We keep hearing from battery recyclers and repair shops that opening an electric car's battery pack is slow and dangerous: people turn packs over with forklifts and slings, then lever out glued-in modules by hand. I want us to build a fixed station, a gantry that lifts a pack, turns it over and pushes or pulls the modules out. We'd make about twelve a year to order, at a middle price: solid and repairable, no luxury.

Packs weigh up to 2 t and are up to 2,100 mm long. They have side rails up to 40 mm thick with 14 mm holes, and the two rows of holes are 500 to 2,000 mm apart. They come in from the front on carts, with the rails as low as 400 mm off the floor. Raise them at least 1,400 mm, turn them right over in 75 seconds or less, and hold them at any angle. A raised pack has to stay up if the power fails, or if one part of the lift's drive lets go. The module tool needs 14.7 kN both ways over an area of 1,900 by 1,600 mm. Modules can be live, so no metal may touch them there. Along the front edge we also need a 2 t hoist to move loads between carts, with 1,800 mm of lift and 1,500 mm of travel.

It goes indoors on a concrete floor, bolted down if you like. The bay is 5.1 m long, 3.9 m wide and 3.6 m high, control cabinet included. The floor allows 5.5 t for the machine without a pack. Supply is 380 V three-phase, 10 kW at most.

# The design

**What the pack does to the machine**

A 2 t pack weighs 19.6 kN. Three cases govern:
- level, cantilevered from whatever holds it
- on edge, halfway through the turn
- under the module tool, with 14.7 kN added anywhere in the work area

**Layout**

1. **One mast at the rear, tied into a four-post portal.**
   - A second mast at the front would prop the pack at both ends. But its 920 mm base would stand in the 2,140 mm gap between the front feet, where carts enter.
   - A free-standing counterweighted mast also loses. The pack's centre lies 1.43 m ahead of the mast's front edge. A counterweight 0.8 m behind that edge would need 2,000 × 1.43 / 0.8 = 3.6 t, on top of a machine of about 4.6 t.
   - So posts and mast are anchored. A 19 mm yoke leads the mast's forward lean, estimated at 30 kN, into the runways.

2. **Posts are folded, lipped channels, 260 × 160 in 8 mm plate.** The open side gives access to nuts, and the near rear post carries the cables.

**Raising and turning**

3. **Two 40 × 10 ball screws, not a hydraulic cylinder.**
   - Screws need no power unit, and two of them give two load paths.
   - The lift carries the pack and about 1,300 kg of carriage, head and arms: 32.4 kN.
   - The 2 kW servo gives 6.4 N m × 10 × 2 = 128 N m at the screws, or 80 kN before losses and about 60 kN after.
   - Each screw has its own 40 N m brake under the yoke. It needs 16.2 kN × 10 mm / 2π = 26 N m. The motor's brake backs both through the gears, and each nut has a bronze safety nut.
   - Each screw hangs from two 7206 bearings and floats at the foot in a sensor bearing, which gives 48 pulses a turn, or one for each 0.2 mm of lift.

4. **Uprights are 172 × 70 × 24 channels in S355, with 123 mm rollers inside.** Pack, arms and head make about 42 kN m. Half of that on one upright's 260 cm³ is 80 MPa.

5. **A self-locking worm slewing drive turns the head.**
   - It gives 6 N m × 40 × 150 × 0.35 = 12.6 kN m. A 2 t pack lying 200 mm off the axis needs 3.9 kN m.
   - At 3° per second, half a turn takes 60 s.
   - The overturning moment of about 31 kN m puts about 25 kN on the worst of twelve M16 screws at the 410 mm circle.

**Holding packs of any width**

6. **Two arms slide on the head.**
   - The stud rows can stand 454 to 2,254 mm apart.
   - On edge, the slides point vertically and the electric cylinders carry the pack and arms, about 23 kN. Each self-locking screw holds 40 kN.

7. **The pack is bolted through its own rail holes.**
   - Friction jaws would depend on paint and dirt. Four sliding clamps each take an M12 stud and a force washer. The studs are screwed in from above once the arms have closed in under the rails, because fixed ones would need rails 40 mm higher.
   - Upside down, the more heavily loaded pair takes 5.6 kN a stud. Tightening to 60 N m gives about 25 kN. On edge, friction at 0.2 holds about 5 kN of the same 5.6, so the pack may settle in its 14 mm holes until it bears on the studs. The washers already switch at 15 kN, where friction holds only 3, so the studs' bending has still to be worked out.
   - Pressing at the tip end of a hanging pack adds up to 14.7 × 1,620 / 1,220 = 19.5 kN to the front pair, most of it on one stud if off centre. That comes near the preload and passes the washers' 15 kN, so the tightening torque and the switching point must be set anew before release.
   - A loaded head turns only when all four washers report tight nuts.

8. **Arm bases are 100 × 31.75 mm, of 450 HB plate.** On edge, each arm carries 9.81 kN at 1,192 mm from its root. With a section of 55.6 cm³ that is 210 MPa, before the arm's own weight.

**Pressing without bending the arms**

9. **A hand-rolled hanger props the arm tips.**
   - Pressing at the tips without it would add 36 kN m to the slewing drive's 31.
   - Two turnbuckle rods hang from the side rails and carry a crossbar, which is bolted to the arms.
   - It parks 113 mm forward and then clears the tips by 42 mm. Lift and flip run only when it is parked. Without it under the tips, the ram is limited to 3 kN.

10. **Track rollers take the pressing force; the linear guides of bridge and slide carry only their drives.**
    - Bridge, slide and ram weigh about 5 kN, so pressing lifts them with 9.7 kN net.
    - The 176 mm rollers run between channel flanges 181 mm apart and meet the upper ones. Links with rod ends allow this movement and spare the welded frame from matching the rails.
    - A girder sees 7.35 kN × 2,400 / 4 over 176 cm³, or 25 MPa.

11. **The ram is telescopic.**
    - One 880 mm stage would need a much longer ram under the bridge, in the way of the turning pack. Stages of 420 and 460 mm keep the pad 2,110 mm up when retracted.
    - The drive gives 3.2 × 7 × 64/42 = 34 N m, or 21 kN before losses and about 17 kN after.
    - A 15 mm acetal pad faces the modules. Its screws end 5 mm short of the face.
   - The pad's 10 mm rim covers the edges of the steel plate behind it. A plate as wide as the pad could touch neighbouring modules in deep work.

**Front hoist**

12. **A bought 2 t rope hoist runs on a welded I-beam.** Load and hoist, 22 kN in mid-span over 2,620 mm, give 58 MPa.

**Cables across moving joints**

13. **A slip ring crosses the flip axis.** A cable twisted by 180° would want about a metre of free length, and there are 357 mm to the screws' axes. Small energy chains lead on to the arms. Two larger chains serve the bridge and its slide, and a spring reel feeds the hoist.

**Making twelve a year**

This volume pays for drilling jigs, but not for moulds or castings.
- **Frame, rails, girders:** sawn stock in S235 and S355, drilled in jigs and welded. Roller tracks need masking before the paint.
- **Posts, main chain's tray, covers, cabinet:** laser-cut and folded. Post lips are folded first.
- **Carriage, head, arms:** plasma-cut plate. Roller seats are bored; the 450 HB plate is preheated for welding.
- **Slide tongues, necks, ribs:** flat bar ground to size, because two tongues on each arm share one plane.
- **Gears and bearing housings:** C45, turned; the gears are also broached and hobbed.
- **Module beams:** aluminium extrusion. T-slots let the nuts find the rail's own hole pitch.
- **Ram and quill:** tube, with the ram's rail seats milled; bronze guides.
- **Push pad:** milled from acetal plate, with a pocket for the steel one, whose corners are rounded to suit the cutter's.
- **Bought:** servos, reducers, screws, slewing drive, cylinders, rollers, guides, slip ring, chains, hoist and electrical units.

**Assembly and service**

1. Weld and anchor the posts; add the outriggers.
2. Stand the mast and shim its ties; add side rails and runways.
3. Set the screws in their foot bearings. Lower in the carriage with slewing drive, slip ring and head already fitted.
4. Fit screw brakes, yoke, top plate, lift motor, bearings and gears.
5. Slide in the arms; fit clamps and hanger.
6. Roll in the bridge from the front, complete but for its cable chain's arm, which would hit the outrigger. Then fit this arm, stops and front tie.
7. Add monorail, hoist, guard, cable chain and cabinet. Wire, home and proof-load.

In service, the slides are greased through nipples, the push plate comes off with four screws, and the belt is tensioned from the beam's end.

**Check against the brief**

- **2 t pack:** missed until the arms' life and the studs' bending are worked out, and to be tested. The arms' slotted ribs need strain gauges at proof load. The welded roots have a finite life at 2 t and must be inspected. The controller counts turns and refuses packs when an inspection is due. The life in turns still has to be worked out; until it is entered, the controller refuses every pack.
- **2,100 mm long:** met. Packs that hang below the arms meet the crossbar beyond about 2,330 mm.
- **Hole rows 500 to 2,000 mm apart:** met, 454 to 2,254. Packs wider than 2,000 turn with the lift following, to clear floor and bridge. Full arm travel of 900 mm takes six minutes.
- **Rails 40 mm thick:** met, 48.
- **Pick-up at 400 mm:** met, at the cost of handwork on every pack. The arm tops go down to 337 and the clamps' pads to 356, which is 44 below the rails. Fixed studs would still reach up to 428, and carts would have to bring the rails in at about 440, so the four studs are screwed in from above.
- **Lift of 1,400 mm:** met. The arms travel 1,650, and rails picked up at 400 rise about 1,600.
- **Turn in 75 s, any angle:** met, 60 s at rated speed.
- **Stays up after one failure:** met at standstill by holding torque for a lost gear, key or brake. Met for a power failure too: the screws' spring-applied brakes close and hold 2 × 40 = 80 N m against 52. While the lift moves its brakes are open, so the controller closes them when the sensor bearing at either screw's foot no longer follows the motor. A broken screw would put 52 N m on the other, which then needs the motor's brake as well as its own. That case and the brakes' reaction are to be tested.
- **14.7 kN both ways:** pushing met once the studs' tightening is set anew, pulling missed. The drive gives about 17 kN either way, but the pulling tool has still to be worked out: how it grips the buyer's modules, and how it is insulated. The pad reaches down only to 1,230 mm, 14 mm above the undersides of an upright pack's rails, so deeper work needs a longer tool. The crossbar is the weak spot: with the narrowest pack pressed off centre at the tips, 7.7 kN at one rod × 1,050 mm over 40.8 cm³ gives about 200 MPa, against a yield of 345. That takes flats 25 mm thick: at 15 mm they would have 24.5 cm³ and see about 330 MPa, too close to their yield of 355. It is to be proof-loaded.
- **Work area 1,900 × 1,600 mm:** met, about 2,130 × 1,800 with the tool low and the arms set wide. On narrower packs the arms and clamps limit it.
- **No metal on modules:** met for pushing. The pad's rim covers the steel plate's edges, and the quill's flange stands 45 mm inside the pad's outline. The pulling tool needs its own insulation.
- **2 t hoist, 1,800 mm lift, 1,500 mm travel:** met, 2,000 and 1,700. It serves only a line in front of the posts and can't reach into the station.
- **Bay 5.1 × 3.9 × 3.6 m:** met, 4.62 × 3.52 × 3.21 with the cabinet door shut. The open door takes the width to about 4.03 m, so it swings out into the aisle. The buyer is asked whether that side is free.
- **5.5 t:** estimated at 4.6 t, to be weighed.
- **380 V, 10 kW:** met. The hoist is locked out while lift or flip runs, so the motors running together are rated at 5.95 kW, plus about 1 kW at 24 V.
- **Middle price:** not costed. Bought parts and shop hours have to be priced before release.

**Open before release: pulling tool, arm life, studs and price**

The model that follows has neither the pulling tool nor the longer one. The pulling tool, the arms' life, the studs' bending and tightening, and the pricing hold up its release: without the tool no module can be pulled, and a cracked root or a failed stud could drop a pack.

design.py (build123d, millimetres) builds the pieces and their assembly, and ends with product, the parts list, where each made piece names the folder of its shop programs. Part 1 of 7:

FILE: design.py
"""Battery pack flipping and dismantling gantry, 2 t. x runs from the hoist to the mast, the cabinet stands at -y."""

import functools
import math
from collections import namedtuple

from build123d import *


# Stock plate and sheet
T1, T2, T3, T5, T8, T10, T19, T25, T32, T38 = 1.52, 1.9, 3.04, 4.76, 7.94, 9.53, 19.05, 25.4, 31.75, 38.1
EDGE_BREAK = 0.3  # the cut and sawn edges of large pieces are broken with a flap disc; small pieces are tumbled

# Posts and feet
POST_X, POST_Y, TOP = 1600, 1310, 2890
POST_W, POST_D, POST_LIP, POST_BEND = 260, 160, 40, 10
FOOT_L, FOOT_W, FOOT_T, ANCHOR_EDGE, ANCHOR_HOLE = 500, 480, T19, 38, 18
GUSSET_L, GUSSET_H, GUSSET_X, GUSSET_Y = 105, 150, 106, 57
DRAIN_D, DRAIN_Z = 60, 62
LOW_EYES, HIGH_EYES = (145, 295, 445), (1660, 1810, 1960)
POST_GAUGE = 48  # bolt rows, each side of a flange's middle
CAP_T, CAP_BOLTS = 12, (-90, -30, 30, 90)
STIFFENER = (244, 100, 10)  # behind the knee braces
DUCT_Z, DUCT_X, DUCT = 330, 1620, (89, 3)  # cable duct from the cabinet
MAST_PORT_Z, CHAIN_PORT_Z, PORT_Y, PORT_D = 1680, 2380, -10, 70  # cable holes in the near rear post
STATION_Z, STATION_X, STATION_W, STATION_D, STOP_STATION_H, HOIST_STATION_H = 1350, 101, 72, 55, 72, 260  # button boxes on the posts

# Tie rails
TIE_Z, TIE_RAIL = 2185, (120, 50, 6)
TIE_PLATE, DOUBLER, DOUBLER_DROP = (150, 160, 12), (150, 260, 10), 50
TIE_ROWS, DOUBLER_ROW = (TIE_Z - POST_GAUGE, TIE_Z + POST_GAUGE), 2037
TIE_END = POST_X - POST_W / 2 - DOUBLER[2] - TIE_PLATE[2]

# Runways
CHANNEL = (200, 75, 9.5)
RUNWAY_Y, RUNWAY_Z, RUNWAY_L = 1290, TOP - CHANNEL[0] / 2, 2 * POST_X + POST_W
RUNWAY_TUBE = (60, 80, 5)
NOTCH_Z = TOP - CHANNEL[0] - RUNWAY_TUBE[0]
TUBE_Y, TUBE_Z = RUNWAY_Y - RUNWAY_TUBE[1] / 2, NOTCH_Z + RUNWAY_TUBE[0] / 2
TUBE_END_T, TUBE_END_GAUGE, CABLE_HOLE, CABLE_HOLE_GAUGE = 20, 22, 14, 12
CLEAT = (244, 170, 12)
STOP_ANGLE, STOP_L, STOP_GAUGE = (60, 60, 8), 120, 35
FRONT_TIE, FRONT_TIE_X, FRONT_TIE_RISE = (40, 40, 3), 1690, 40
FRONT_PLATE, FRONT_ROWS = (70, 150, 8), (-65, -20)
BUFFER_D, BUFFER_H, BUFFER_STUD = 40, 40, 12

# Linear modules: an aluminium beam with two HGR25 rails
BEAM_H, BEAM_D, BEAM_BACK, BEAM_FRONT, BEAM_WALL = 170, 80, 10, 20, 6
SLOT_MOUTH, SLOT_ROOM = (8, 4.5), (14.5, 7)  # a T-slot 8 for DIN 508 nuts under each rail, so that they find the rail's own pitch
SLOT_NUT_NECK, SLOT_NUT_FOOT, END_CAP_GAUGE = (7.7, 4), (13, 6), 60
TRENCH_H, TRENCH_FLOOR = 110, 35
RAIL_W, RAIL_H, RAIL_GAUGE, RAIL_PITCH, RAIL_SEAT = 23, 22, 73, 180, 13  # of the holes at 60, only those that take a screw are drawn
BLOCK_W, BLOCK_L, BLOCK_H, BLOCK_HOLES, BLOCK_THREAD = 48, 84, 40, 35, 8
X_BEAM_Y, X_BEAM_Z, X_BEAM_L = 1215, 2525, 3400
HANGER_W, HANGER_T, HANGER_X, HANGER_GAUGE = 110, 12, (-1190, -390, 390, 1190), 35
RACK_L, RACK_H, RACK_W, RACK_PITCH, X_PINION_D = 3200, 22.9, 25, 400, 64  # module 2, 32 teeth
X_SENSORS, SENSOR_GAUGE, SENSOR_W, SENSOR_GAP = (-950, -420, 1310), 24, 32, 5  # front limit, home, rear limit; they sense at 8

# Bridge
X_RANGE = (-1550, 750)
BRIDGE_X, GIRDER_GAP, GIRDER_L = 400, 500, 2400
END_PLATE, AXLE_PLATE, WHEELBASE = (700, 200, 12), (100, 194, 8), 600
ROLLER_D, ROLLER_W, ROLLER_OFF, ROLLER_SIDE_PLAY = 176, 45, 10, 2
ROLLER_DROP = CHANNEL[0] / 2 - CHANNEL[2] - ROLLER_D / 2  # the rollers stand on the lower flange, and meet the upper one when the ram presses
LINK_L, LINK_EYE, LINK_POST_D, DRIVE_LUG, FLOAT_GAP = 120, 16, 30, (96, 50, 10), 8  # the modules' carriages float on links, and carry only their drives
STOP_X = BRIDGE_X + WHEELBASE / 2 + ROLLER_D / 2 + X_RANGE[1] + BUFFER_H
X_PLATE_Y = X_BEAM_Y - BEAM_D - BLOCK_H
X_PLATE_FROM, X_PLATE_TO, X_PLATE_DROP, X_BLOCKS = 270, 790, 110, (400, 590)
SHAFT_X, SHAFT_D, PINION_HUB_D, X_DRIVE_Y, X_LUG_X = 710, 25, 45, T10 - X_PLATE_Y, 190
SHAFT_END = X_BEAM_Y - TRENCH_FLOOR - 2
FLANGE_BEARING, FLANGE_HOLES = 95, 70  # UCF205
X_FLAG, X_FLAG_X, PINION_GUARD, PINION_GUARD_TOP = (20, 8), 580, (104, 74, 4), 52  # its legs end 8 above the tips of the rack's teeth

# Y module and trolley
Y_RANGE = (-1595, 205)
RAM_Y = 695
PAD_X, PAD_W, PAD_T, LONG_PAD, SHORT_PAD = 590, 100, 22, 240, 60
LONG_PADS, SHORT_PADS, BEAM_POST = (-800, 800), (-1095, 0, 1095), (60, 100, 12)
Y_BEAM_X, Y_BEAM_Z, Y_BEAM_L, END_CAP_T = PAD_X + BEAM_D, TOP + PAD_T + BEAM_H / 2, 2270, 10
Y_RAIL_L, Y_RAIL_MID, Y_BLOCKS = 2030, 120, (768, 862)  # 26 of rail is left beyond the blocks when a buffer is met
MOTOR_PLATE_L, MOTOR_PLATE_T, MOTOR_PLATE_ROWS = 222, T10, (-925, -970, -1015, -1105)
TAKE_UP, TAKE_UP_SLOT, TAKE_UP_GAUGE = 6, 7, 50  # the motor plate slides this far each way to tension the belt
PULLEY_Y, IDLER_Y, PULLEY_D, BELT_T, BELT_W, BELT_U = -1060, 1085, 72, 4.4, 25, 56.5  # AT10, 24 teeth
Y_PLATE_FROM, Y_PLATE_TO, Y_PLATE_H, Y_PLATE_T, Y_SEAT, Y_SEAT_Y = 600, 935, 200, T10, (140, 170), 672
Y_PLATE_X = PAD_X - BLOCK_H - Y_PLATE_T
Y_SENSORS, Y_SWITCHES = (-1000, 20), (-1100, 1100)
Y_FLAG_L, Y_FLAG_W, Y_FLAG_T = 420, 68, 5  # it trips a switch before each buffer is met
STRUT_Y, STRUT_TOP, STRUT_FOOT, STRUT_X, STRUT_LEG, Y_LINK_Z = (838, 926), 3085, 240, 524, 30, 2975
CABLE_ARM_Y, CABLE_ARM_X, CABLE_ARM_TOP = 850, (360, 750), 3126
Y_CHAIN_X, Y_CHAIN_W, Y_CHAIN_H, Y_CHAIN_WALL, Y_CHAIN_R, Y_CHAIN_LOOP, Y_CHAIN_FIXED = 725, 50, 25, 4, 75, -60, 155  # behind the Y beam
Y_TRAY, Y_TRAY_SPAN = (150, 40, 4), (-900, 260)
TROLLEY_SIDE, TROLLEY_GAP, TROLLEY_TIE = (480, 180, 12), 320, (110, 12)
TROLLEY_AXLE = GIRDER_L / 2 - BUFFER_H - ROLLER_D / 2 - RAM_Y - Y_RANGE[1]
TROLLEY_TOP = RUNWAY_Z + TROLLEY_SIDE[1] / 2

# Z ram: a quill slides in the ram, so that 880 of stroke reach a pack whose arms lie on the hanger
Z_STROKE, QUILL_STROKE, PAD_Z = 420, 460, 2110
DECK_Z, DECK_W, DECK_T = 2835, 210, 20
RAM, RAM_SKIM, RAM_TOP, RAM_FLANGE, RAM_LUG, RAM_LUG_T = (120, 120, 8), 1, 2795, 156, 130, 20
RAM_W = RAM[1] - 2 * RAM_SKIM  # over the milled rail seats
QUILL, QUILL_CAP_T, QUILL_FLANGE, QUILL_PLAY, GUIDE_T, QUILL_GUIDE_R = (90, 90, 6), 16, (210, 110, 16), 0.3, 10, 6
PUSH_PLATE, PUSH_PAD_T, PUSH_RIM, PUSH_BOLTS = (280, 180, 20), 15, (10, 26), (90, 35)  # the pad's rim: thick, high
QUILL_END = PAD_Z + PUSH_PAD_T + PUSH_PLATE[2] + QUILL_FLANGE[2]
RAM_END, RAM_GUIDE_W, RAM_GUIDE_SCREW = QUILL_END + 26, 32, (35, 68)
Z_SCREW_D, HOLLOW_D, Z_NUT_D, Z_NUT_L, Z_NUT_PCD, Z_NUT_TOP, Z_COLLAR = 32, 50, 75, 75, 93, 2764, (76, 18, 65)  # collar: across, long, screw circle
Z_RAIL_L, Z_RAIL_PITCH, Z_BLOCKS, Z_SHIM_T = 605, 120, (2238, 2324), 6
Z_CHEEK_T, Z_CHEEK_REAR, Z_CHEEK_END, Z_STOP_W = 18, 50, 2195, 60
Z_BUFFER_X = -100
Z_MODULE, Z_GEAR, Z_PINION = 2, 64, 42
Z_MOTOR_X = Z_MODULE * (Z_GEAR + Z_PINION) / 2
Z_COVER, Z_COVER_X = (150, 85, 230), 40  # across, high, long

# Ball screws 40 x 10 and their bearing sets: 2 x 7206, DIN 6885 key, KMT5 nut
SCREW_D, LEAD, JOURNAL_D = 40, 10, 30
NUT_D, NUT_FLANGE_D, NUT_FLANGE_T, NUT_PCD = 63, 93, 14, 78
BEARING_D, BEARING_W, SHOULDER_D = 62, 16, 52
HOUSING_D, HOUSING_FLANGE_D, HOUSING_FLANGE_T, HOUSING_L, HOUSING_PCD, BEARING_CAP_T = 82, 120, 10, 40, 102, 8
GEAR_Z, GEAR_W, BACKLASH = 28, 30, 0.2
BEARING_Z = HOUSING_FLANGE_T - 2 * BEARING_W
KEY_W, KEY_H, KEY_L, KEY_SINK = 8, 7, 25, 4

# Mast
LIFT_RANGE = (-860, 790)
FLIP_Z = 1255
MAST_X, MAST_Y, MAST_TOP, UPRIGHT = 1628, 330, 2640, (172, 70, 24)
MAST_REAR, UPRIGHT_TOP = MAST_X + UPRIGHT[0] / 2, MAST_TOP - T19
BASE_X, BASE_W, BASE_WINDOW = (1380, 1900), 920, (1530, 1690, 520)
FOOT_BAR, REAR_TIE, REAR_TIE_Z, REAR_TIE_L = (110, 16), (140, 16), 365, 630
HOOP_DEPTH, HOOP_BEND, HOOP_H, HOOP_Z = 120, 12, 100, (490, 610, 1925)
STRAP_DEPTH, STRAP_H, STRAP_Z = 105, 40, 1530
MAST_LUG_Z, MAST_FLANGE, MAST_BOLTS = 1805, (70, 20), (45, 370)
CROWN_X, CROWN_W = (1500, 1860), 800
YOKE_FRONT, YOKE_KNEE, YOKE_TIP = ((1550, 440), (1600, 520)), 1200, 50
SCREW_X, SCREW_Y, SCREW_FOOT = 1650, 165, 60
LIFT_MODULE, LIFT_GEAR, LIFT_PINION = 3, 90, 45
LIFT_MOTOR_X = SCREW_X + math.sqrt((LIFT_MODULE * (LIFT_GEAR + LIFT_PINION) / 2) ** 2 - SCREW_Y**2)
LIFT_COVER, LIFT_STOP_X, LIFT_STOP_Y = (630, 85, 350), 1522, 238
PILLOW_W, PILLOW_T, PILLOW_H, PILLOW_GAUGE, FOOT_JOURNAL_D = 106, 30, 48, 42.5, 25  # BF25
MAST_TIE, MAST_TIE_TOPS, SADDLE_LEG, MAST_TIE_ROWS = (240, 170, 10), (365, 1765), 60, (45, 125)
TIE_SHIM = (40, 120, 3)  # packed to suit on each side of a tie
MAST_TIE_FROM = MAST_Y + MAST_TIE[2] + 2
MAST_TIE_L = POST_Y - POST_D / 2 - 2 - MAST_TIE_FROM
SADDLE_BOLT_Y, SEAT_BOLT_Y, HANDLE_Y, HANDLE_SPAN = 370, 1195, 790, 100
LOW_SENSOR_Y, HIGH_SENSOR_Z = -200, 2200
BRAKE_D, BRAKE_H, BRAKE_PCD, BRAKE_KEY = 120, 45, 106, (12, 8, 32)  # under the yoke, on each screw
SHEAVE_X, SHEAVE_Y, SHEAVE_Z, GUIDE_D, GUIDE_W = 1776, 290, 2130, 100, 48

# Carriage and slewing drive
CARRIAGE_X, CARRIAGE_W, CARRIAGE_BORE = 1440, 700, 440
CARRIAGE_DROP, CHEEK_DROP = 345, FLIP_Z + LIFT_RANGE[0] - FOOT_T - BUFFER_H
CHEEK_Y, CHEEK_W, MAST_ROLLER_Z, MAST_ROLLER_D, STUB_D = 230, 220, (-280, 480), 123, 60
CHEEK_SHOULDER, CHEEK_TOP = 235, 540
NUT_PLATE_Z, NUT_PLATE_T, NUT_PLATE_W = 100, 25, 235
SLEW_D, SLEW_T, SLEW_RACE, SLEW_BORE, SLEW_OUTER_PCD, SLEW_INNER_PCD = 690, 116, 604, 350, 636, 410
WORM_X, WORM_D, WORM_END, WORM_RATIO = 334, 76, 215, 150

# Head
HEAD_X, HEAD_W, HEAD_H, HEAD_CORNER, DISC_D, DISC_BORE = 1255, 1800, 644, 2, 700, 300
SLEW_FACE = CARRIAGE_X - HEAD_X - T38 - T25
WINDOW_X, WINDOW_L, WINDOW_H = 560, 440, 190
RIB, RIB_ROWS, KEEPER_T, KEEPER_W, LIP_OUT, KEEPER_PITCH = (20, 29.8), (110, 210, 310), 16, 52, 12, 155
LINER_T, LINER_STUDS, NIPPLES = 5, (-620, 620), (-465, 465)
LINER_HOLES = (9, 15)  # one stud locates the liner; the other floats 3 each way, for its pitch and the growth of PA6
TONGUE, INNER_TONGUE_W, NECK, HEEL = (69.4, 19.4), 65.4, (44, 45), (200, 16)  # the inner tongue is narrower, and finds its own height
TONGUE_Z = (RIB[1] - TONGUE[1]) / 2
OUTER_BAR, INNER_BAR = (260, 1080), (-160, 950)  # height on the head, length
CYLINDER_D, CYLINDER_LANE, CYLINDER_MOUTH, CYLINDER_FEET, ROD_D = 80, 54, -175, (-100, 850), 35
HEAD_LUGS = (165, -280)
STROKE_SPARE = 80

# Slip ring behind the head, in the bore of the slewing drive
SLIP_D, SLIP_L, SLIP_HUB_D, SLIP_RACE_D, SLIP_GAP = 99, 180, 60, 70, 2
SLIP_FLANGE_D, SLIP_FLANGE_T, SLIP_PCD, SLIP_SEAT_D, SLIP_SEAT_PLAY, SLIP_PILOT_L, SLIP_MOUTH = 160, 8, 140, 50, 0.3, 5, (42, 40)
SLIP_POWER, SLIP_SIGNAL, SLIP_SOCKET_L = (23, 16, -18), (12, 12, 16), 20  # each pair of sockets: across, aside, up
TETHER, TETHER_NUT, TETHER_X = (30, 0.5), (16, 12), 1520

# Arms
ARM_RANGE = (-570, 330)
ARM_Y, ARM_Z, ARM_BASE = 830, 1197, (2460, 100, T32)
ROOT, ROOT_GAUGE = (140, 620, 30), 35
ROOT_X = HEAD_X - TONGUE_Z - TONGUE[1] - NECK[1] - HEEL[1] - ROOT[2]
RIB_NOSE, RIB_H, RIB_HEEL, SLOT_H, SLOTS = -1225, 100, 215, 32, ((-990, -170), (95, 890))
ROD_LUG = (80, 20)
CLAMP_X, CLAMP_L, CLAMP_REACH, JAW_T, CLAMP_BACK_T, CLAMP_GAP, CLAMP_PAD_T = (-750, 470), 120, 133, 16, 16, 10, 3
CLAMP_SCREW_Y, CLAMP_SCREW_L, CLAMP_LIFT = -72, 27, 3
PACK_STUD_Y, PACK_STUD_L, CLAMP_SPACER_W, CLAMP_SPACER_GAUGE, FORCE_WASHER = -93, 90, 20, 35, (28, 10)  # for mounting rails to 48 thick
PACK_X, PACK_W, PACK_FLANGE_W, PACK_TOP, PACK_BOTTOM, PACK_RAIL_T = (-1190, 1085), 1280, 1500, 1310, 1120, 20

# An energy chain to each arm, in a trough between the cylinders; distances are from the flip axis
ARM_CHAIN_W, ARM_CHAIN_H, ARM_CHAIN_WALL, ARM_CHAIN_END_L, LEAD_GRIP = 16, 16, 4, 30, 5
ARM_CHAIN_LOOP, ARM_CHAIN_ENDS, ARM_CHAIN_GAUGE = 400, (605, 725), 7  # fixed end, moving end
TROUGH_SPAN, TROUGH_W, TROUGH_H, TROUGH_FLOOR, TROUGH_LANE, TROUGH_SCREW_IN = (60, 900), 24, 72, 21, -1, (10, 30)
TROUGH_PORT_X, TROUGH_PORT_D = 690, 9.5
CHAIN_LUG_SPAN, CHAIN_LUG, LUG_PORT_X, LUG_PORT_D = (696, 796), (40, 8), 745, 22  # only the end bracket bears on the lug

# Hanger
HANGER_AT, SLIDER_L, SLIDER_T, SLIDER_BLOCK_T, SLIDER_PLAY, SLIDER_GAUGE = -1285, 100, 10, 30, 2, 35
HANGER_RANGE = (-TIE_END - HANGER_AT + SLIDER_L / 2, 0)
SLEEVE, SLEEVE_Z, PLUG_HEAD, PLUG_L, STUD_L = (48, 4), (1245, 1965), 10, 40, 300
SLIDER_ROLLER_D, SLIDER_TOP_T, SHOE_L, SHOE_GAP = 26, 10, 36, 1
TOMMY_D, TOMMY_L, TOMMY_Z, KNOB = 14, 190, 1610, (20, 35)
PROP_FLAG, RING_PIN_L = (12, 190, 24), 140
PARK_SENSOR_Z, PARK_CABLE_X = 2075, -1463
CROSSBAR_H, CROSSBAR_T, CROSSBAR_SLOT, CROSSBAR_L, CROSSBAR_END, CROSSBAR_MID = 70, 25, 20, 2400, 160, 440
CROSSBAR_Z = ARM_Z - ARM_BASE[2] - CROSSBAR_H
STUD_TOPS = (CROSSBAR_Z - 60 + STUD_L, TIE_Z - TIE_RAIL[0] / 2 - 2 * SLIDER_PLAY)

# Outriggers, monorail and hoist
OUTRIGGER, OUTRIGGER_X = (80, 70, 8), (-2240, -1440)
BRACE, BRACE_TOE, BRACE_PLATE, BRACE_ROWS = (120, 50, 6), -2235, (150, 264, 12), (2392, 2592)
OUTRIGGER_Z = TOP + CAP_T
MONORAIL_X, MONORAIL_L, MONORAIL_H, MONORAIL_FLANGE, MONORAIL_WEB = -2110, 2660, 200, (100, 12), 8
MONORAIL_PAD, MONORAIL_BOLTS, MONORAIL_END_T = (240, 60, 8), (-100, -70, 70, 100), 10
MONORAIL_Z = OUTRIGGER_Z + OUTRIGGER[0] + MONORAIL_PAD[2]
HOIST_Y, TROLLEY_RANGE, HOIST_RANGE = 45, (-850, 850), (-300, 1700)
WHEEL_D, WHEEL_Y, SIDE_PLATE_X, SIDE_PLATE_T, TIE_BOLT_Y, TIE_BOLT_Z = 110, 110, 68, 12, 140, 2953
WHEEL_Z = MONORAIL_Z + MONORAIL_FLANGE[1] + WHEEL_D / 2
WHEEL_PLAY, CLAW_PLAY, HOIST_WASHER_T = 2, 2.5, 3  # on each side of the beam; washers set it
REEL_Y, REEL_D, REEL_W, TROLLEY_SWITCH_Y, TROLLEY_SWITCH_Z = -1185, 164, 110, 1010, 3152  # behind the web
TRAVEL_MOTOR_Z, DRUM_Z, DRUM_D, ROPE_D, ROPE_Y, HOOK_Z, SHEAVE_D = 3068, 2795, 240, 11, 65, 2110, 200

# Guard
GUARD_X, GUARD_Y, GUARD_Z, GUARD_TUBE, GUARD_BRACE = -2445, 1250, (1920, 2420), (30, 30, 4), (25, 25, 2)
GUARD_SLOT, GUARD_COLUMNS, GUARD_ROWS, GUARD_PITCH = (28, 10), 23, 18, (100, 25)
GUARD_RAILS, GUARD_SCREWS, GUARD_KNEE = (2025, 2300), 115, (290, 200)
GUARD_FOOT, GUARD_FOOT_GAUGE = (42, 84), 31

# Cable chain
TRAY_Z, TRAY_L, TRAY_W, TRAY_H, TRAY_SLOTS, TRAY_SLOT_Z = 2345, 1715, 145, 78, (30, 85, 140, 195), 47
TRAY_Y = POST_Y + POST_D / 2
TRAY_BAR, TRAY_BOLTS = (30, 12), (-35, 35)
CHAIN_Y, CHAIN_W, CHAIN_H, CHAIN_WALL, CHAIN_LOOP_X, CHAIN_ENDS = -1460, 100, 60, 8, -275, (1703, 712)
ARM_PAD_T, CHAIN_ARM_X, CHAIN_ARM_W, CHAIN_ARM_Y, CHAIN_ARM_H = 16, 640, 150, (-1510, -1150), 85
CHAIN_TOP = TOP + ARM_PAD_T
CHAIN_R = (CHAIN_TOP - TRAY_Z - T3) / 2

# Cabinet
CABINET_X, CABINET_Y, CABINET_W, CABINET_D, CABINET_Z, CABINET_LIP = 1630, -1770, 580, 390, (210, 1595), 22
LEG, DOOR_GAP = (35, 35, 3), 2
LEG_TAB = (30, 40, 6)  # inside the rear legs
DOOR_W, DOOR_H = CABINET_W - 2 * (CABINET_LIP + DOOR_GAP), CABINET_Z[1] - CABINET_Z[0] - 2 * (CABINET_LIP + DOOR_GAP)
SCREEN, SCREEN_Z, LOCK_Z, BUTTON_TOP, BUTTON_PITCH, PANEL_HOLE = (295, 228), 1386, 1200, 1102, 100, 22.5
KEEPER_Z, KEEPER_BAR, KEEPER_TAB, KEEPER_GAUGE = LOCK_Z - 35, (530, 30, 8), (45, 45, 6), 256
HINGE_Z, HINGE_IN, LATCH_DEPTH = (420, 1400), 9, T2 + BUFFER_H + KEEPER_BAR[2]
BACKPLATE, BACKPLATE_Z, BACKPLATE_OFF = (480, 1120), 990, 20
DIN_ROWS, DUCT_ROWS, DRIVE_ROW, FILTER_ROW, DIN_L = (1460, 1240, 510), (1350, 1125, 815, 605), 970, 710, 440
ISOLATOR_Z, STOP_BUTTON_Z, VENT_Z, VENT = 1300, 1450, (450, 1050), 125  # in the rear side wall
EARTH_Z, EARTH_BOSS, POST_EARTH = 620, (30, 30, 8), (-50, 450)

# Servos and reducers except the Y drive
Servo = namedtuple("Servo", "frame length shaft out pilot pcd screw")
Planetary = namedtuple("Planetary", "d length pilot pcd screw collar reach shaft out")
LIFT_SERVO, FLIP_SERVO = Servo(130, 240, 22, 55, 110, 145, 8), Servo(110, 250, 19, 50, 95, 130, 8)
X_SERVO, Y_SERVO, Z_SERVO = Servo(80, 180, 19, 35, 70, 90, 6), Servo(60, 160, 14, 30, 50, 70, 5), Servo(80, 200, 19, 35, 70, 90, 6)
# Each wheel has a hub that reaches down to the shoulder of its reducer's standard shaft; an end screw draws it on.
LIFT_REDUCER = Planetary(115, 150, 80, 100, 10, 35, 5, 25, 50)
Y_REDUCER = Planetary(60, 100, 40, 52, 5, 17, 5, 14, 30)
Z_REDUCER = Planetary(80, 110, 60, 70, 6, 25, 5, 20, 35)
LIFT_HUB, Z_HUB = (50, T25 + GEAR_Z - LIFT_REDUCER.reach), (40, DECK_T + GEAR_Z - Z_REDUCER.reach)  # across, long
LIFT_END_T, Y_END_T, Z_END_T, Y_END_HEAD = 8, 4, 7, 11.2  # the washers under the end screws; ISO 10642 M5
BEVEL, BEVEL_GAUGE, SERVO_FLANGE_T = 110, 42, 12
LIFT_RATIO, FLIP_RATIO, X_RATIO, Y_RATIO, Z_RATIO = 10, 40, 20, 40, 7

# Metric fasteners: hexagon bolts 8.8, cap screws 12.9, all set with medium thread locker
PITCH = {4: 0.7, 5: 0.8, 6: 1, 8: 1.25, 10: 1.5, 12: 1.75, 16: 2, 20: 2.5, 22: 1.5, 25: 1.5, 32: 1.5}
CLEAR = {4: 4.5, 5: 5.5, 6: 6.6, 8: 9, 10: 11, 12: 13.5, 16: 17.5, 20: 22}
CAP_HEAD = {4: (7, 3), 5: (8.5, 4), 6: (10, 5), 8: (13, 6), 10: (16, 8), 12: (18, 10), 16: (24, 14)}  # across, key
HEXAGON = {4: (7, 2.8, 3.2), 8: (13, 5.3, 6.8), 10: (16, 6.4, 8.4), 12: (18, 7.5, 10.8), 16: (24, 10, 14.8), 20: (30, 12.5, 18)}  # flats, head, nut
BUTTON_HEAD = {4: (7.6, 2.2, 2.5), 5: (9.5, 2.75, 3), 6: (10.5, 3.3, 4), 8: (14, 4.4, 5)}  # across, high, key

S235, S355, DC01, C45, ALUMINIUM = "mild steel S235", "structural steel S355", "steel DC01", "steel C45", "aluminium 6063-T6"
TEMPERED = "wear steel 450 HB"
GREY, BLUE, ZINC, BLACKENED = "#d0d0d0 paint", "#1c2496 paint", "zinc steel", "blackened steel"

X, Y, Z = Vector(1, 0, 0), Vector(0, 1, 0), Vector(0, 0, 1)
SIDES = (-1, 1)  # near, far
UP = (Align.CENTER, Align.CENTER, Align.MIN)
CUT = Mode.SUBTRACT
PIECES = {}


# ---------------------------------------------------------------- Places and patterns
def at(x=0, y=0, z=0, up=Z, along=None):
    """A place whose z points up and whose x points along."""
    return Location(Plane((x, y, z), (X if abs(up.X) < 0.9 else Y) if along is None else along, up))


def facing(x, y, z, normal):
    """A place for a plate on edge: its z is normal, its y points upward."""
    return at(x, y, z, normal, Z.cross(normal))


def standing(x, y, z, out):
    """A place for a plate on edge: its x points out, its y upward."""
    return facing(x, y, z, out.cross(Z))


def both(v, mid=0):
    return (mid - v, mid + v)


def row(count, pitch, mid=0):
    return tuple(mid + (k - (count - 1) / 2) * pitch for k in range(count))


def grid(xs, ys, zs):
    xs, ys, zs = (v if isinstance(v, tuple) else (v,) for v in (xs, ys, zs))
    return [(x, y, z) for x in xs for y in ys for z in zs]


def circle(count, pcd, z, start=45, x=0, y=0):
    turns = [math.radians(start + 360 * k / count) for k in range(count)]
    return [(x + pcd / 2 * math.cos(t), y + pcd / 2 * math.sin(t), z) for t in turns]


def on(frames, points, up=Z, along=None):
    """The places at these points of each frame."""
    return [f * at(*p, up, along) for f in (frames if isinstance(frames, list) else [frames]) for p in points]


# ---------------------------------------------------------------- Features, used inside BuildPart
def block(x, y, z, mode=Mode.ADD):
    """A box; each size is (from, to), or a length about 0."""
    spans = [v if isinstance(v, tuple) else both(v / 2) for v in (x, y, z)]
    with Locations(tuple(sum(s) / 2 for s in spans)):
        Box(*(abs(s[1] - s[0]) for s in spans), mode=mode)


def boss(d, span, place=Location(), mode=Mode.ADD):
    """A cylinder on the z of place, over span."""
    with Locations(place * Pos(0, 0, min(span))):
        Cylinder(d / 2, abs(span[1] - span[0]), align=UP, mode=mode)


def holes(points, d, depth, way=-Z):
    with Locations(*[at(*p, way) for p in points]):
        Cylinder(d / 2, depth, align=UP, mode=CUT)


def blind_taps(points, size, depth, way=-Z):
    """Threads of this depth, with the tap drill three pitches deeper and its point."""
    core, deep = round(size - PITCH[size] + 0.01, 1), depth + 3 * PITCH[size]
    holes(points, size, depth, way)
    holes(points, core, deep, way)
    with Locations(*[at(*p, way) * Pos(0, 0, deep) for p in points]):
        Cone(core / 2, 0, core / 2 / math.tan(math.radians(59)), align=UP, mode=CUT)


def break_edges(thickness):
    """Chamfers both rims of every cut face of a flat or folded blank: these are the strips that are one thickness wide."""
    cuts = [f for f in faces() if abs(f.area / (f.outer_wire().length / 2 - thickness) - thickness) < 0.01]
    chamfer([e for f in cuts for e in f.edges() if abs(e.length - thickness) > 0.01], EDGE_BREAK)


def deburr(along=Axis.Z):
    """Chamfers the square ends of a sawn length, and the mouths of the holes in its outer faces."""
    outer = [f for axis in (Axis.X, Axis.Y, Axis.Z) if axis != along for k in (0, -1) for f in faces().filter_by(axis).group_by(axis)[k]]
    chamfer([*faces().filter_by(along).edges(), *[e for f in outer for e in f.edges() if e.is_closed]], EDGE_BREAK)


def threads(points, size, depth, way=-Z, male=False):
    """A bought part's threads."""
    return [{"male": male, "d": size, "pitch": PITCH[size], "from": list(p), "to": list(Vector(p) + way * depth)} for p in points]


def outline(*corners, plane=Plane.XY):
    """A sketch through corners (x, y) or (x, y, radius)."""
    with BuildSketch(plane) as sketch:
        with BuildLine():
            Polyline(*[c[:2] for c in corners], close=True)
        make_face()
        for x, y, radius in (c for c in corners if len(c) == 3):
            fillet(sketch.vertices().sort_by_distance((x, y))[0], radius)
    return sketch.sketch


def turned(*corners, mode=Mode.ADD):
    """A body of revolution about z through corners (radius, z)."""
    revolve(outline(*corners, plane=Plane.XZ), Axis.Z, mode=mode)


def box_section(w, h, wall):
    with BuildSketch() as sketch:
        RectangleRounded(w, h, 1.5 * wall)
        RectangleRounded(w - 2 * wall, h - 2 * wall, 0.5 * wall, mode=CUT)
    return sketch.sketch


def channel_section(w, h, wall):
    """The back lies on the x axis, the legs point to +y."""
    return outline((-w / 2, 0), (w / 2, 0), (w / 2, h), (w / 2 - wall, h), (w / 2 - wall, wall), (wall - w / 2, wall), (wall - w / 2, h), (-w / 2, h))


def angle_section(w, h, wall):
    return outline((0, 0), (w, 0), (w, wall), (wall, wall), (wall, h), (0, h))


def lipped_section(w, d, lip, t, bend, z):
    """A folded channel about the origin, open to +y."""
    with BuildSketch(Plane.XY.offset(z)) as sketch:
        RectangleRounded(w, d, bend + t)
        RectangleRounded(w - 2 * t, d - 2 * t, bend, mode=CUT)
        with Locations((0, d / 2)):
            Rectangle(w - 2 * lip, d, mode=CUT)
    return sketch.sketch


def mitre(z, angle, end):
    """Saws off what lies beyond the plane through (0, 0, z) that rises by angle along x; end is 1 or -1."""
    with Locations(Pos(0, 0, z) * Rot(0, -angle, 0) * at(up=end * Z)):
        Box(1000, 1000, 500, align=UP, mode=CUT)


def hexagon(flats, span):
    with BuildSketch(Plane.XY.offset(span[0])) as sketch:
        RegularPolygon(flats / 2, 6, major_radius=False)
    return extrude(sketch.sketch, amount=span[1] - span[0], mode=Mode.PRIVATE)


# ---------------------------------------------------------------- The list of pieces
def listed(facts):
    def enter(build):
        folder = build.__name__.removeprefix("make_")
        name = folder.replace("_", " ").capitalize()
        PIECES[name] = facts if "bought" in facts else {"folder": folder, **facts}

        @functools.cache
        def make():
            part = build()
            part.label = name
            return part

        return make

    return enter


def made(material=S235, finish=GREY, **more):
    return listed({"material": material, "finish": finish, **more})


def bought(what, grams, finish="steel", material="steel", **more):
    return listed({"bought": what, "grams": grams, "finish": finish, "material": material, **more})


def named(name, part, **facts):
    PIECES[name] = facts
    part.label = name
    return part


def cap_screw(name, size, length, finish=BLACKENED):
    across, key = CAP_HEAD[size]
    with BuildPart() as p:
        boss(size, (-length, 0))
        boss(across, (0, size))
        add(hexagon(key, (0.45 * size, size)), mode=CUT)
    return named(name, p.part, bought=f"ISO4762 M{size}x{length}", finish=finish)


def flat_screw(name, size, length, across, key):
    head = (across - size) / 2
    with BuildPart() as p:
        boss(size, (-length, 0))
        Cone(size / 2, across / 2, head, align=(Align.CENTER, Align.CENTER, Align.MAX))
        add(hexagon(key, (-0.6 * head, 0)), mode=CUT)
    return named(name, p.part, bought=f"ISO10642 M{size}x{length}", finish=BLACKENED)


def hex_bolt(name, size, length, finish=ZINC):
    with BuildPart() as p:
        boss(size, (-length, 0))
        add(hexagon(HEXAGON[size][0], (0, HEXAGON[size][1])))
    return named(name, p.part, bought=f"ISO4017 M{size}x{length}", finish=finish)


def button_screw(name, size, length, lock=""):
    across, high, key = BUTTON_HEAD[size]
    with BuildPart() as p:
        turned((0, -length), (size / 2, -length), (size / 2, 0), (across / 2, 0), (across / 2, 0.15 * high), (0.7 * key, high), (0, high))
        add(hexagon(key, (0.4 * high, high)), mode=CUT)
    return named(name, p.part, bought=f"ISO7380 M{size}x{length}{lock}", finish=ZINC)


def set_screw(name, size, length):
    with BuildPart() as p:
        boss(size, (-length, 0))
        add(hexagon(size / 2, (-size / 2, 0)), mode=CUT)
    return named(name, p.part, bought=f"ISO4026 M{size}x{length}", finish=BLACKENED)


def nut(name, size, finish=ZINC):
    with BuildPart() as p:
        add(hexagon(HEXAGON[size][0], (0, HEXAGON[size][2])))
        boss(size, (0, HEXAGON[size][2]), mode=CUT)
    return named(name, p.part, bought=f"ISO4032 M{size}", finish=finish)


def washer(name, what, bore, across, thick, countersink=0):
    with BuildPart() as p:
        boss(across, (0, thick))
        boss(bore, (0, thick), mode=CUT)
        if countersink:
            turned((0, thick), (countersink / 2, thick), (0, thick - countersink / 2), mode=CUT)
    return named(name, p.part, bought=what, finish=ZINC, material="steel")


def buffer(name):
    with BuildPart() as p:
        turned((0, -BUFFER_STUD), (4, -BUFFER_STUD), (4, 0), (BUFFER_D / 2, 0), (BUFFER_D / 2, BUFFER_H, 4), (0, BUFFER_H))
    return named(name, p.part, bought="rubber buffer 40 x 40 with M8 stud", material="rubber NR", finish="black rubber", grams=90,
                 threads=threads([(0, 0, 0)], 8, BUFFER_STUD, male=True))


def eye_screw(name, what, size, shank, ring, grams):
    """ring: across the eye, outside."""
    with BuildPart() as p:
        boss(size, (-shank, 0))
        boss(0.55 * ring, (0, 0.2 * ring))
        with Locations(at(0, 0, 0.55 * ring, Y)):
            Torus(0.39 * ring, 0.11 * ring)
    return named(name, p.part, bought=what, material="steel", finish=ZINC, grams=grams, threads=threads([(0, 0, 0)], size, shank, male=True))


# ---------------------------------------------------------------- Posts; each is drawn on its foot, open to +y
CORNERS = [(sx, sy) for sx in (-1, 1) for sy in SIDES]
FEET = [at(sx * POST_X, sy * POST_Y, 0, Z, -sy * X) for sx, sy in CORNERS]
GUARD_ARMS = (GUARD_Z[0] + GUARD_TUBE[0] / 2, GUARD_Z[1] - GUARD_TUBE[0] / 2)
BRACE_BOLTS = ((-POST_GAUGE, BRACE_ROWS[0]), (-POST_GAUGE, BRACE_ROWS[1]), (POST_GAUGE, BRACE_ROWS[1]))  # inward, up
GUARD_FOOT_Y = GUARD_Y + (GUARD_FOOT[0] - GUARD_TUBE[1]) / 2


@made(S355)
def make_foot_plate():
    x, y = FOOT_L / 2 - ANCHOR_EDGE, FOOT_W / 2 - ANCHOR_EDGE
    with BuildPart() as p:
        block(FOOT_L, FOOT_W, (0, FOOT_T))
        holes(grid((-x, 0, x), both(y), FOOT_T) + grid(both(x), 0, FOOT_T), ANCHOR_HOLE, FOOT_T)  # M16 floor anchors
        break_edges(FOOT_T)
    return p.part


@made()
def make_foot_gusset():
    with BuildPart() as p:
        extrude(outline((12, 0), (GUSSET_L, 0), (GUSSET_L, 10), (8, GUSSET_H), (0, GUSSET_H), (0, 12)), amount=T10 / 2, both=True)
    return p.part


def station_screws(high):
    return grid(0, both(high / 2 + 10), 3)


def post(sx, sy):
    inner = sx * sy  # the flange that faces along the tie rail

    def flange(side, ys, zs, d):
        holes(grid(side * POST_W / 2, ys, zs), d, T8, -side * X)

    with BuildPart() as p:
        extrude(lipped_section(POST_W, POST_D, POST_LIP, T8, POST_BEND, FOOT_T), amount=TOP - FOOT_T)
        block(POST_W, (POST_Y - RUNWAY_Y, POST_D / 2), (NOTCH_Z, TOP), CUT)
        holes([(0, -POST_D / 2, DRAIN_Z)], DRAIN_D, T8, Y)
        break_edges(T8)
        flange(inner, 0, LOW_EYES + HIGH_EYES, CLEAR[10])
        flange(-inner, 0, LOW_EYES, CLEAR[10])
        flange(inner, both(POST_GAUGE), (DOUBLER_ROW, *TIE_ROWS), CLEAR[12])
        if sx > 0:
            flange(-inner, both(POST_GAUGE), (DOUBLER_ROW, *TIE_ROWS), CLEAR[12])
        else:
            holes([(-inner * POST_W / 2, y, z) for y, z in BRACE_BOLTS], CLEAR[12], T8, inner * X)
            flange(-inner, POST_Y - GUARD_FOOT_Y, tuple(z for arm in GUARD_ARMS for z in both(GUARD_FOOT_GAUGE, arm)), 8)
        if sy < 0:
            holes([(sx * (TRAY_L - s - POST_X), -POST_D / 2, TRAY_Z + TRAY_SLOT_Z) for s in TRAY_SLOTS[::3]], 8, T8, Y)
        if sy > 0:
            holes([(0, -POST_D / 2, STATION_Z + y) for _, y, _ in station_screws(STOP_STATION_H)], 5, T8, Y)
            holes([(0, -POST_D / 2, STATION_Z)], CABLE_HOLE, T8, Y)
        if (sx, sy) == (-1, -1):
            holes([(STATION_X, POST_D / 2, STATION_Z + y) for _, y, _ in station_screws(HOIST_STATION_H)], 5, T8, -Y)
        if (sx, sy) == (1, -1):
            holes([(DUCT_X - POST_X, -POST_D / 2, DUCT_Z)], DUCT[0] + 1, T8, Y)
            holes([(POST_EARTH[0], -POST_D / 2, POST_EARTH[1])], 6, T8, Y)
            flange(1, PORT_Y, (MAST_PORT_Z, CHAIN_PORT_Z), PORT_D)
    return p.part


@made()
def make_near_front_post():
    return post(-1, -1)


@made()
def make_far_front_post():
    return post(-1, 1)


@made()
def make_near_rear_post():
    return post(1, -1)


@made()
def make_far_rear_post():
    return post(1, 1)


def snap_bush(hole, wall):
    r = hole / 2
    with BuildPart() as p:
        turned((r - 2, 2), (r + 4, 2), (r + 4, 0), (r - 0.1, 0), (r - 0.1, -wall - 0.1), (r + 0.5, -wall - 0.1), (r - 1, -wall - 5), (r - 2, -wall - 5))
    return p.part


@bought("snap-in cable grommet for a 70 hole", 9, "black plastic", "PA6")
def make_port_bush():
    return snap_bush(PORT_D, T8)


@bought("snap-in cable grommet for a 14 hole", 1.5, "black plastic", "PA6")
def make_tube_bush():
    return snap_bush(CABLE_HOLE, RUNWAY_TUBE[2])


def station(high, buttons):
    """A button box whose stop button lies lowest."""
    stop, *others = row(1 + buttons, 48)
    with BuildPart() as p:
        block(STATION_W, high, (0, STATION_D))
        block(STATION_W, high + 40, (0, 3))
        with Locations((0, stop, STATION_D)):
            add(revolve(outline((0, 0), (15, 0), (15, 14), (20, 14), (20, 28, 7), (0, 28), plane=Plane.XZ), Axis.Z, mode=Mode.PRIVATE))
        for y in others:
            boss(26, (0, 5), Pos(0, y, STATION_D))
        holes(station_screws(high), CLEAR[5], 3)
    return p.part


@bought("emergency stop station, two break contacts", 220, "#e0b810 plastic", "PC")
def make_stop_station():
    return station(STOP_STATION_H, 0)


@bought("hoist control station 24 V: up, down, left, right, hold to run, and emergency stop", 620, "#e0b810 plastic", "PC")
def make_hoist_station():
    return station(HOIST_STATION_H, 4)


@made()
def make_post_cap():
    with BuildPart() as p:
        block(POST_W, POST_D, (0, CAP_T))
        holes(grid(CAP_BOLTS, 0, CAP_T), 12, CAP_T)
    return p.part


@made()
def make_post_stiffener():
    with BuildPart() as p:
        block(*STIFFENER)
    return p.part


@made()
def make_runway_cleat():
    with BuildPart() as p:
        block(*CLEAT)
        holes(grid(STOP_X + STOP_GAUGE - POST_X, both(STOP_GAUGE), CLEAT[2] / 2) + grid(FRONT_TIE_X - POST_X, FRONT_ROWS, CLEAT[2] / 2), 12, CLEAT[2])
    return p.part


@made()
def make_doubler():
    with BuildPart() as p:
        block(DOUBLER[0], both(DOUBLER[1] / 2, -DOUBLER_DROP), (0, DOUBLER[2]))
        holes(grid(both(POST_GAUGE), (DOUBLER_ROW - TIE_Z, *both(POST_GAUGE)), DOUBLER[2]), CLEAR[12], DOUBLER[2])
        holes(grid(both(SENSOR_GAUGE), PARK_SENSOR_Z - TIE_Z, DOUBLER[2]), 5, DOUBLER[2])
    return p.part


# ---------------------------------------------------------------- Members along x: their x points up, their y inward
def lengthwise(y, z):
    return [at(0, s * y, z, s * X, Z) for s in SIDES]


PROP_SWITCH_X = HANGER_AT - (SLIDER_L - PROP_FLAG[0]) / 2
HANGER_STOP_X = HANGER_AT + SLIDER_L / 2 + CAP_HEAD[6][0] / 2


@made()
def make_tie_rail():
    with BuildPart() as p:
        extrude(box_section(*TIE_RAIL), amount=TIE_END, both=True)
        holes(grid(-TIE_RAIL[0] / 2, 0, both(HANGER_STOP_X)), 6, TIE_RAIL[2], X)
        holes(grid(TRAY_BOLTS, -TIE_RAIL[1] / 2, 0), 6, TIE_RAIL[2], Y)
    return p.part


@made()
def make_tie_plate():
    with BuildPart() as p:
        block(*TIE_PLATE[:2], (0, TIE_PLATE[2]))
        holes(grid(both(POST_GAUGE), both(POST_GAUGE), TIE_PLATE[2]), CLEAR[12], TIE_PLATE[2])
    return p.part


@made()
def make_runway():
    with BuildPart() as p:
        extrude(channel_section(*CHANNEL), amount=RUNWAY_L / 2, both=True)
        holes(grid(both(STOP_GAUGE), 0, both(STOP_X + STOP_GAUGE)) + grid(FRONT_ROWS, 0, both(FRONT_TIE_X)), CLEAR[12], CHANNEL[2], Y)
        deburr()
    return p.part


@made()
def make_runway_tube():
    with BuildPart() as p:
        extrude(box_section(*RUNWAY_TUBE), amount=RUNWAY_L / 2, both=True)
        holes(grid(-RUNWAY_TUBE[0] / 2, 0, both(POST_X)), CABLE_HOLE, RUNWAY_TUBE[2], X)  # into the posts
    return p.part


TUBE_END_HOLES = grid(both(TUBE_END_GAUGE), 0, TUBE_END_T)


def tube_end(heights, d):
    with BuildPart() as p:
        block(RUNWAY_TUBE[1], heights, (0, TUBE_END_T))
        holes(TUBE_END_HOLES, d, TUBE_END_T)
        holes(grid(0, both(CABLE_HOLE_GAUGE), TUBE_END_T), CABLE_HOLE + 4, TUBE_END_T)
    return p.part


@made()
def make_tube_end():
    return tube_end(RUNWAY_TUBE[0], 12)


@made()
def make_yoke_lug():
    return tube_end(both(RUNWAY_TUBE[0] / 2 + 5, -5), CLEAR[12])


@made()
def make_runway_stop():
    wall = STOP_ANGLE[2]
    with BuildPart() as p:
        extrude(angle_section(*STOP_ANGLE), amount=STOP_L / 2, both=True)
        holes(grid(STOP_GAUGE, wall, both(STOP_GAUGE)), CLEAR[12], wall, -Y)
        holes([(0, STOP_GAUGE, 0)], 8, wall, X)
    return p.part


@made()
def make_front_tie():
    with BuildPart() as p:
        extrude(box_section(*FRONT_TIE), amount=RUNWAY_Y - CHANNEL[2] - FRONT_PLATE[2], both=True)
    return p.part


@made()
def make_front_tie_plate():
    with BuildPart() as p:
        block(FRONT_PLATE[0], both(FRONT_PLATE[1] / 2, -10), (0, FRONT_PLATE[2]))
        holes(grid(0, FRONT_ROWS, FRONT_PLATE[2]), CLEAR[12], FRONT_PLATE[2])
    return p.part


@made()
def make_beam_hanger():
    with BuildPart() as p:
        block((-BEAM_H / 2, NOTCH_Z - X_BEAM_Z), (-HANGER_T, 0), HANGER_W)
        holes(grid(both(RAIL_GAUGE), -HANGER_T, both(HANGER_GAUGE)), CLEAR[8], HANGER_T, Y)
    return p.part

# ---------------------------------------------------------------- Linear modules
X_RAIL_HOLES, Y_RAIL_HOLES, Z_RAIL_HOLES = row(18, RAIL_PITCH), row(11, RAIL_PITCH), row(5, Z_RAIL_PITCH)
RACK_HOLES = grid((RACK_H - TRENCH_H) / 2, TRENCH_FLOOR, row(8, RACK_PITCH))
END_CAP_HOLES = grid(both(END_CAP_GAUGE), (BEAM_BACK / 2, BEAM_D - BEAM_FRONT / 2), 0)


def beam_section():
    """Back on the x axis, trench for rack or belt toward +y."""
    with BuildSketch() as sketch:
        Rectangle(BEAM_H, BEAM_D, align=(Align.CENTER, Align.MIN))
        with Locations((0, TRENCH_FLOOR)):
            Rectangle(TRENCH_H, BEAM_D, align=(Align.CENTER, Align.MIN), mode=CUT)
        with Locations((0, BEAM_BACK)):
            Rectangle(TRENCH_H, TRENCH_FLOOR - 2 * BEAM_BACK, align=(Align.CENTER, Align.MIN), mode=CUT)
        with Locations(*[(x, BEAM_BACK) for x in both((BEAM_H + TRENCH_H) / 4)]):
            Rectangle((BEAM_H - TRENCH_H) / 2 - 2 * BEAM_WALL, BEAM_D - BEAM_BACK - BEAM_FRONT, align=(Align.CENTER, Align.MIN), mode=CUT)
        for size, top in ((SLOT_MOUTH, BEAM_D), (SLOT_ROOM, BEAM_D - SLOT_MOUTH[1])):
            with Locations(*[(x, top) for x in both(RAIL_GAUGE)]):
                Rectangle(*size, align=(Align.CENTER, Align.MAX), mode=CUT)
        with Locations(*[(x, 0) for x in both(48)]):
            Rectangle(5, 5, mode=CUT)
    return sketch.sketch


def sensor_seats(side, places):
    """Two screws and a cable hole for each sensor, in the top (1) or bottom (-1) wall."""
    holes(grid(side * BEAM_H / 2, BEAM_D / 2 - SENSOR_GAUGE, places), 5, BEAM_WALL, -side * X)
    blind_taps(grid(side * BEAM_H / 2, BEAM_D / 2 + SENSOR_GAUGE, places), 5, 8, -side * X)
    holes(grid(side * BEAM_H / 2, BEAM_D / 2, places), 9, BEAM_WALL, -side * X)


def x_beam():
    extrude(beam_section(), amount=X_BEAM_L / 2, both=True)
    holes(grid(both(RAIL_GAUGE), 0, X_RAIL_HOLES), CLEAR[6], BEAM_BACK, Y)
    holes(grid(both(RAIL_GAUGE), 0, tuple(z for x in HANGER_X for z in both(HANGER_GAUGE, x))), 8, BEAM_BACK, Y)
    holes(RACK_HOLES, 6, BEAM_BACK, -Y)


@made(ALUMINIUM, "#c8c8c8 paint")  # too long for the anodising bath
def make_near_x_beam():
    with BuildPart() as p:
        x_beam()
        sensor_seats(-1, tuple(-x for x in X_SENSORS))
        deburr()
    return p.part


@made(ALUMINIUM, "#c8c8c8 paint")
def make_far_x_beam():
    with BuildPart() as p:
        x_beam()
        holes([(0, 0, SHAFT_X)], SHAFT_D + 3, TRENCH_FLOOR, Y)  # the cross shaft is drawn out here
        holes([(-BEAM_H / 2, BEAM_D / 2, PARK_CABLE_X)], CABLE_HOLE, BEAM_WALL, X)
        sensor_seats(-1, (PROP_SWITCH_X,))
        deburr()
    return p.part


@bought("T-slot nut DIN 508 M6 x 8", 9, BLACKENED, threads=threads([(0, 0, SLOT_NUT_NECK[1])], 6, SLOT_NUT_NECK[1] + SLOT_NUT_FOOT[1]))
def make_slot_nut():
    """Its shoulders are z = 0, the slot runs along x."""
    (neck, high), (across, deep) = SLOT_NUT_NECK, SLOT_NUT_FOOT
    with BuildPart() as p:
        block(across, across, (-deep, 0))
        block(across, neck, (0, high))
        boss(6, (-deep, high), mode=CUT)
    return p.part


def rail_section(play):
    w, waist = RAIL_W / 2 + play, RAIL_W / 2 - 3 + play
    half = [(w, 0), (w, 6 + play), (waist, 9 + play), (waist, 13 - play), (w, 16 - play), (w, RAIL_H + play)]
    return outline(*half, *[(-y, z) for y, z in half[::-1]], plane=Plane.YZ)


def rail(length, screws):
    with BuildPart() as p:
        extrude(rail_section(0), amount=length / 2, both=True)
        holes(grid(screws, 0, RAIL_H), 11, RAIL_H - RAIL_SEAT)
        holes(grid(screws, 0, RAIL_H), 7, RAIL_H)
    return p.part


BLOCK_SCREWS = grid(both(BLOCK_HOLES / 2), both(BLOCK_HOLES / 2), BLOCK_H)
BLOCK_FACTS = dict(grams=510, threads=threads(BLOCK_SCREWS, 6, BLOCK_THREAD))


def guide_block():
    with BuildPart() as p:
        block(BLOCK_L - 26, BLOCK_W, (5.5, BLOCK_H))
        block(BLOCK_L, BLOCK_W - 2, (5.5, BLOCK_H - 1))  # end caps with wipers
        extrude(rail_section(0.05), amount=BLOCK_L / 2, both=True, mode=CUT)
        holes(BLOCK_SCREWS, 6, BLOCK_THREAD)
    return p.part


@bought("linear guide HGR25 x 3400 with two HGH25CA", 10900)
def make_x_rail():
    return rail(X_BEAM_L, X_RAIL_HOLES)


@bought("linear guide HGR25 x 3400 with two HGH25CA", **BLOCK_FACTS)
def make_x_block():
    return guide_block()


@bought("rack set module 2: rack 3200 long, pinion of 32 teeth", 12500)
def make_x_rack():  # drawn to its pitch line
    with BuildPart() as p:
        block((-TRENCH_H / 2, RACK_H - TRENCH_H / 2), (TRENCH_FLOOR, TRENCH_FLOOR + RACK_W), RACK_L)
        holes(RACK_HOLES, 7, RACK_W, Y)
        holes([(x, y + RACK_W, z) for x, y, z in RACK_HOLES], 11, 8, -Y)
    return p.part


SENSOR_FOOT = 6
SENSOR_SCREWS = grid(both(SENSOR_GAUGE), 0, SENSOR_FOOT)


def sensor_foot():
    block(2 * SENSOR_GAUGE + 12, 30, (0, SENSOR_FOOT))
    holes(SENSOR_SCREWS, CLEAR[5], SENSOR_FOOT)


def home_sensor(name, high):
    with BuildPart() as p:
        sensor_foot()
        block(SENSOR_W, 22, (SENSOR_FOOT, high))
    return named(name, p.part, bought=f"inductive sensor 24 V PNP, range 8, on a foot, {high} high", material="PBT-GF30", finish="#a8a8a8 plastic", grams=60)


def limit_switch(name, sees="its side"):
    with BuildPart() as p:
        sensor_foot()
        block(SENSOR_W, 36, (SENSOR_FOOT, 70))
        block(28, 28, (70, 95))
        boss(18, (95, 128))  # lamp or probe
    return named(name, p.part, bought=f"inductive position switch 24 V, two channels, range 8 from {sees}", material="zinc", finish="#c4c4c4 paint", grams=270)


# ---------------------------------------------------------------- Outriggers and monorail
BRACE_FOOT_X = -POST_X - POST_W / 2 - BRACE_PLATE[2]
BRACE_RUN = BRACE_FOOT_X - BRACE_TOE - BRACE[0] / math.sqrt(2)  # of its middle line, at 45 degrees


@made()
def make_outrigger():
    high, _, wall = OUTRIGGER
    with BuildPart() as p:
        with Locations((0, 0, OUTRIGGER_X[0])):
            add(extrude(box_section(*OUTRIGGER), amount=OUTRIGGER_X[1] - OUTRIGGER_X[0], mode=Mode.PRIVATE))
        holes(grid(-high / 2, 0, tuple(x - POST_X for x in CAP_BOLTS)), CLEAR[12], wall, X)
        holes(grid(high / 2, 0, tuple(x - POST_X for x in CAP_BOLTS)), CLEAR[20], wall, -X)  # for the key
        holes(grid(high / 2, 0, tuple(MONORAIL_X + x for x in MONORAIL_BOLTS)), 8, wall, -X)
        deburr()
    return p.part


def strut(section, length, angles):
    """A tube along z whose ends are mitred."""
    with BuildPart() as p:
        extrude(box_section(*section), amount=length, both=True)
        mitre(-length / 2, angles[0], -1)
        mitre(length / 2, angles[1], 1)
    return p.part


@made()
def make_knee_brace():
    return strut(BRACE, BRACE_RUN * math.sqrt(2), (45, -45))


@made()
def make_brace_plate():
    with BuildPart() as p:
        block(BRACE_PLATE[0], both(BRACE_PLATE[1] / 2, sum(BRACE_ROWS) / 2), BRACE_PLATE[2])
        holes([(x, y, BRACE_PLATE[2] / 2) for x, y in BRACE_BOLTS], CLEAR[12], BRACE_PLATE[2])
        holes(grid(POST_Y - GUARD_FOOT_Y, both(GUARD_FOOT_GAUGE, GUARD_ARMS[1]), BRACE_PLATE[2] / 2), CLEAR[8], BRACE_PLATE[2])
    return p.part


@made(S355)
def make_monorail_flange():  # the I beam is welded from flats
    with BuildPart() as p:
        block(MONORAIL_FLANGE[0], MONORAIL_L, (0, MONORAIL_FLANGE[1]))
    return p.part


REEL_SCREWS = grid(both(REEL_D / 2 + 10), 0, 4)


@made(S355)
def make_monorail_web():
    with BuildPart() as p:
        block(MONORAIL_WEB, MONORAIL_L, (MONORAIL_FLANGE[1], MONORAIL_H - MONORAIL_FLANGE[1]))
        holes([(MONORAIL_WEB / 2, y + d, TROLLEY_SWITCH_Z - MONORAIL_Z) for y in both(TROLLEY_SWITCH_Y) for d in both(SENSOR_GAUGE)], 5, MONORAIL_WEB, -X)
        holes([(MONORAIL_WEB / 2, REEL_Y + y, MONORAIL_H / 2) for y, _, _ in REEL_SCREWS], 6, MONORAIL_WEB, -X)
    return p.part


@bought("spring cable reel with slip rings, 2.5 m of 4 x 2.5 + 8 x 0.75", 4200, GREY)
def make_cable_reel():
    with BuildPart() as p:
        block(REEL_D + 36, 60, (0, 4))
        boss(REEL_D, (4, REEL_W))
        holes(REEL_SCREWS, CLEAR[6], 4)
    return p.part


@made()
def make_monorail_end():
    with BuildPart() as p:
        block(MONORAIL_FLANGE[0], MONORAIL_END_T, (0, MONORAIL_H))
    return p.part


@made()
def make_monorail_pad():
    with BuildPart() as p:
        block(*MONORAIL_PAD[:2], (-MONORAIL_PAD[2], 0))
        holes(grid(MONORAIL_BOLTS, 0, 0), CLEAR[8], MONORAIL_PAD[2])
    return p.part


TROLLEY_STOP_X, TROLLEY_STOP_T = 28, 12
TROLLEY_STOP_Y = TROLLEY_RANGE[1] + WHEEL_Y + WHEEL_D / 2 + BUFFER_H


@made()
def make_trolley_stop():  # behind the web
    with BuildPart() as p:
        block((MONORAIL_WEB / 2, MONORAIL_FLANGE[0] / 2), TROLLEY_STOP_T, (-WHEEL_D / 2, 35))
        holes([(TROLLEY_STOP_X, TROLLEY_STOP_T / 2, 0)], 8, TROLLEY_STOP_T, -Y)
    return p.part


# ---------------------------------------------------------------- Hoist; drawn under the monorail's middle line
HOIST = "wire rope hoist CD1, 2 t, 3 kW brake motor 380 V, three-stage gearbox, rope guide with upper and lower limit switch"
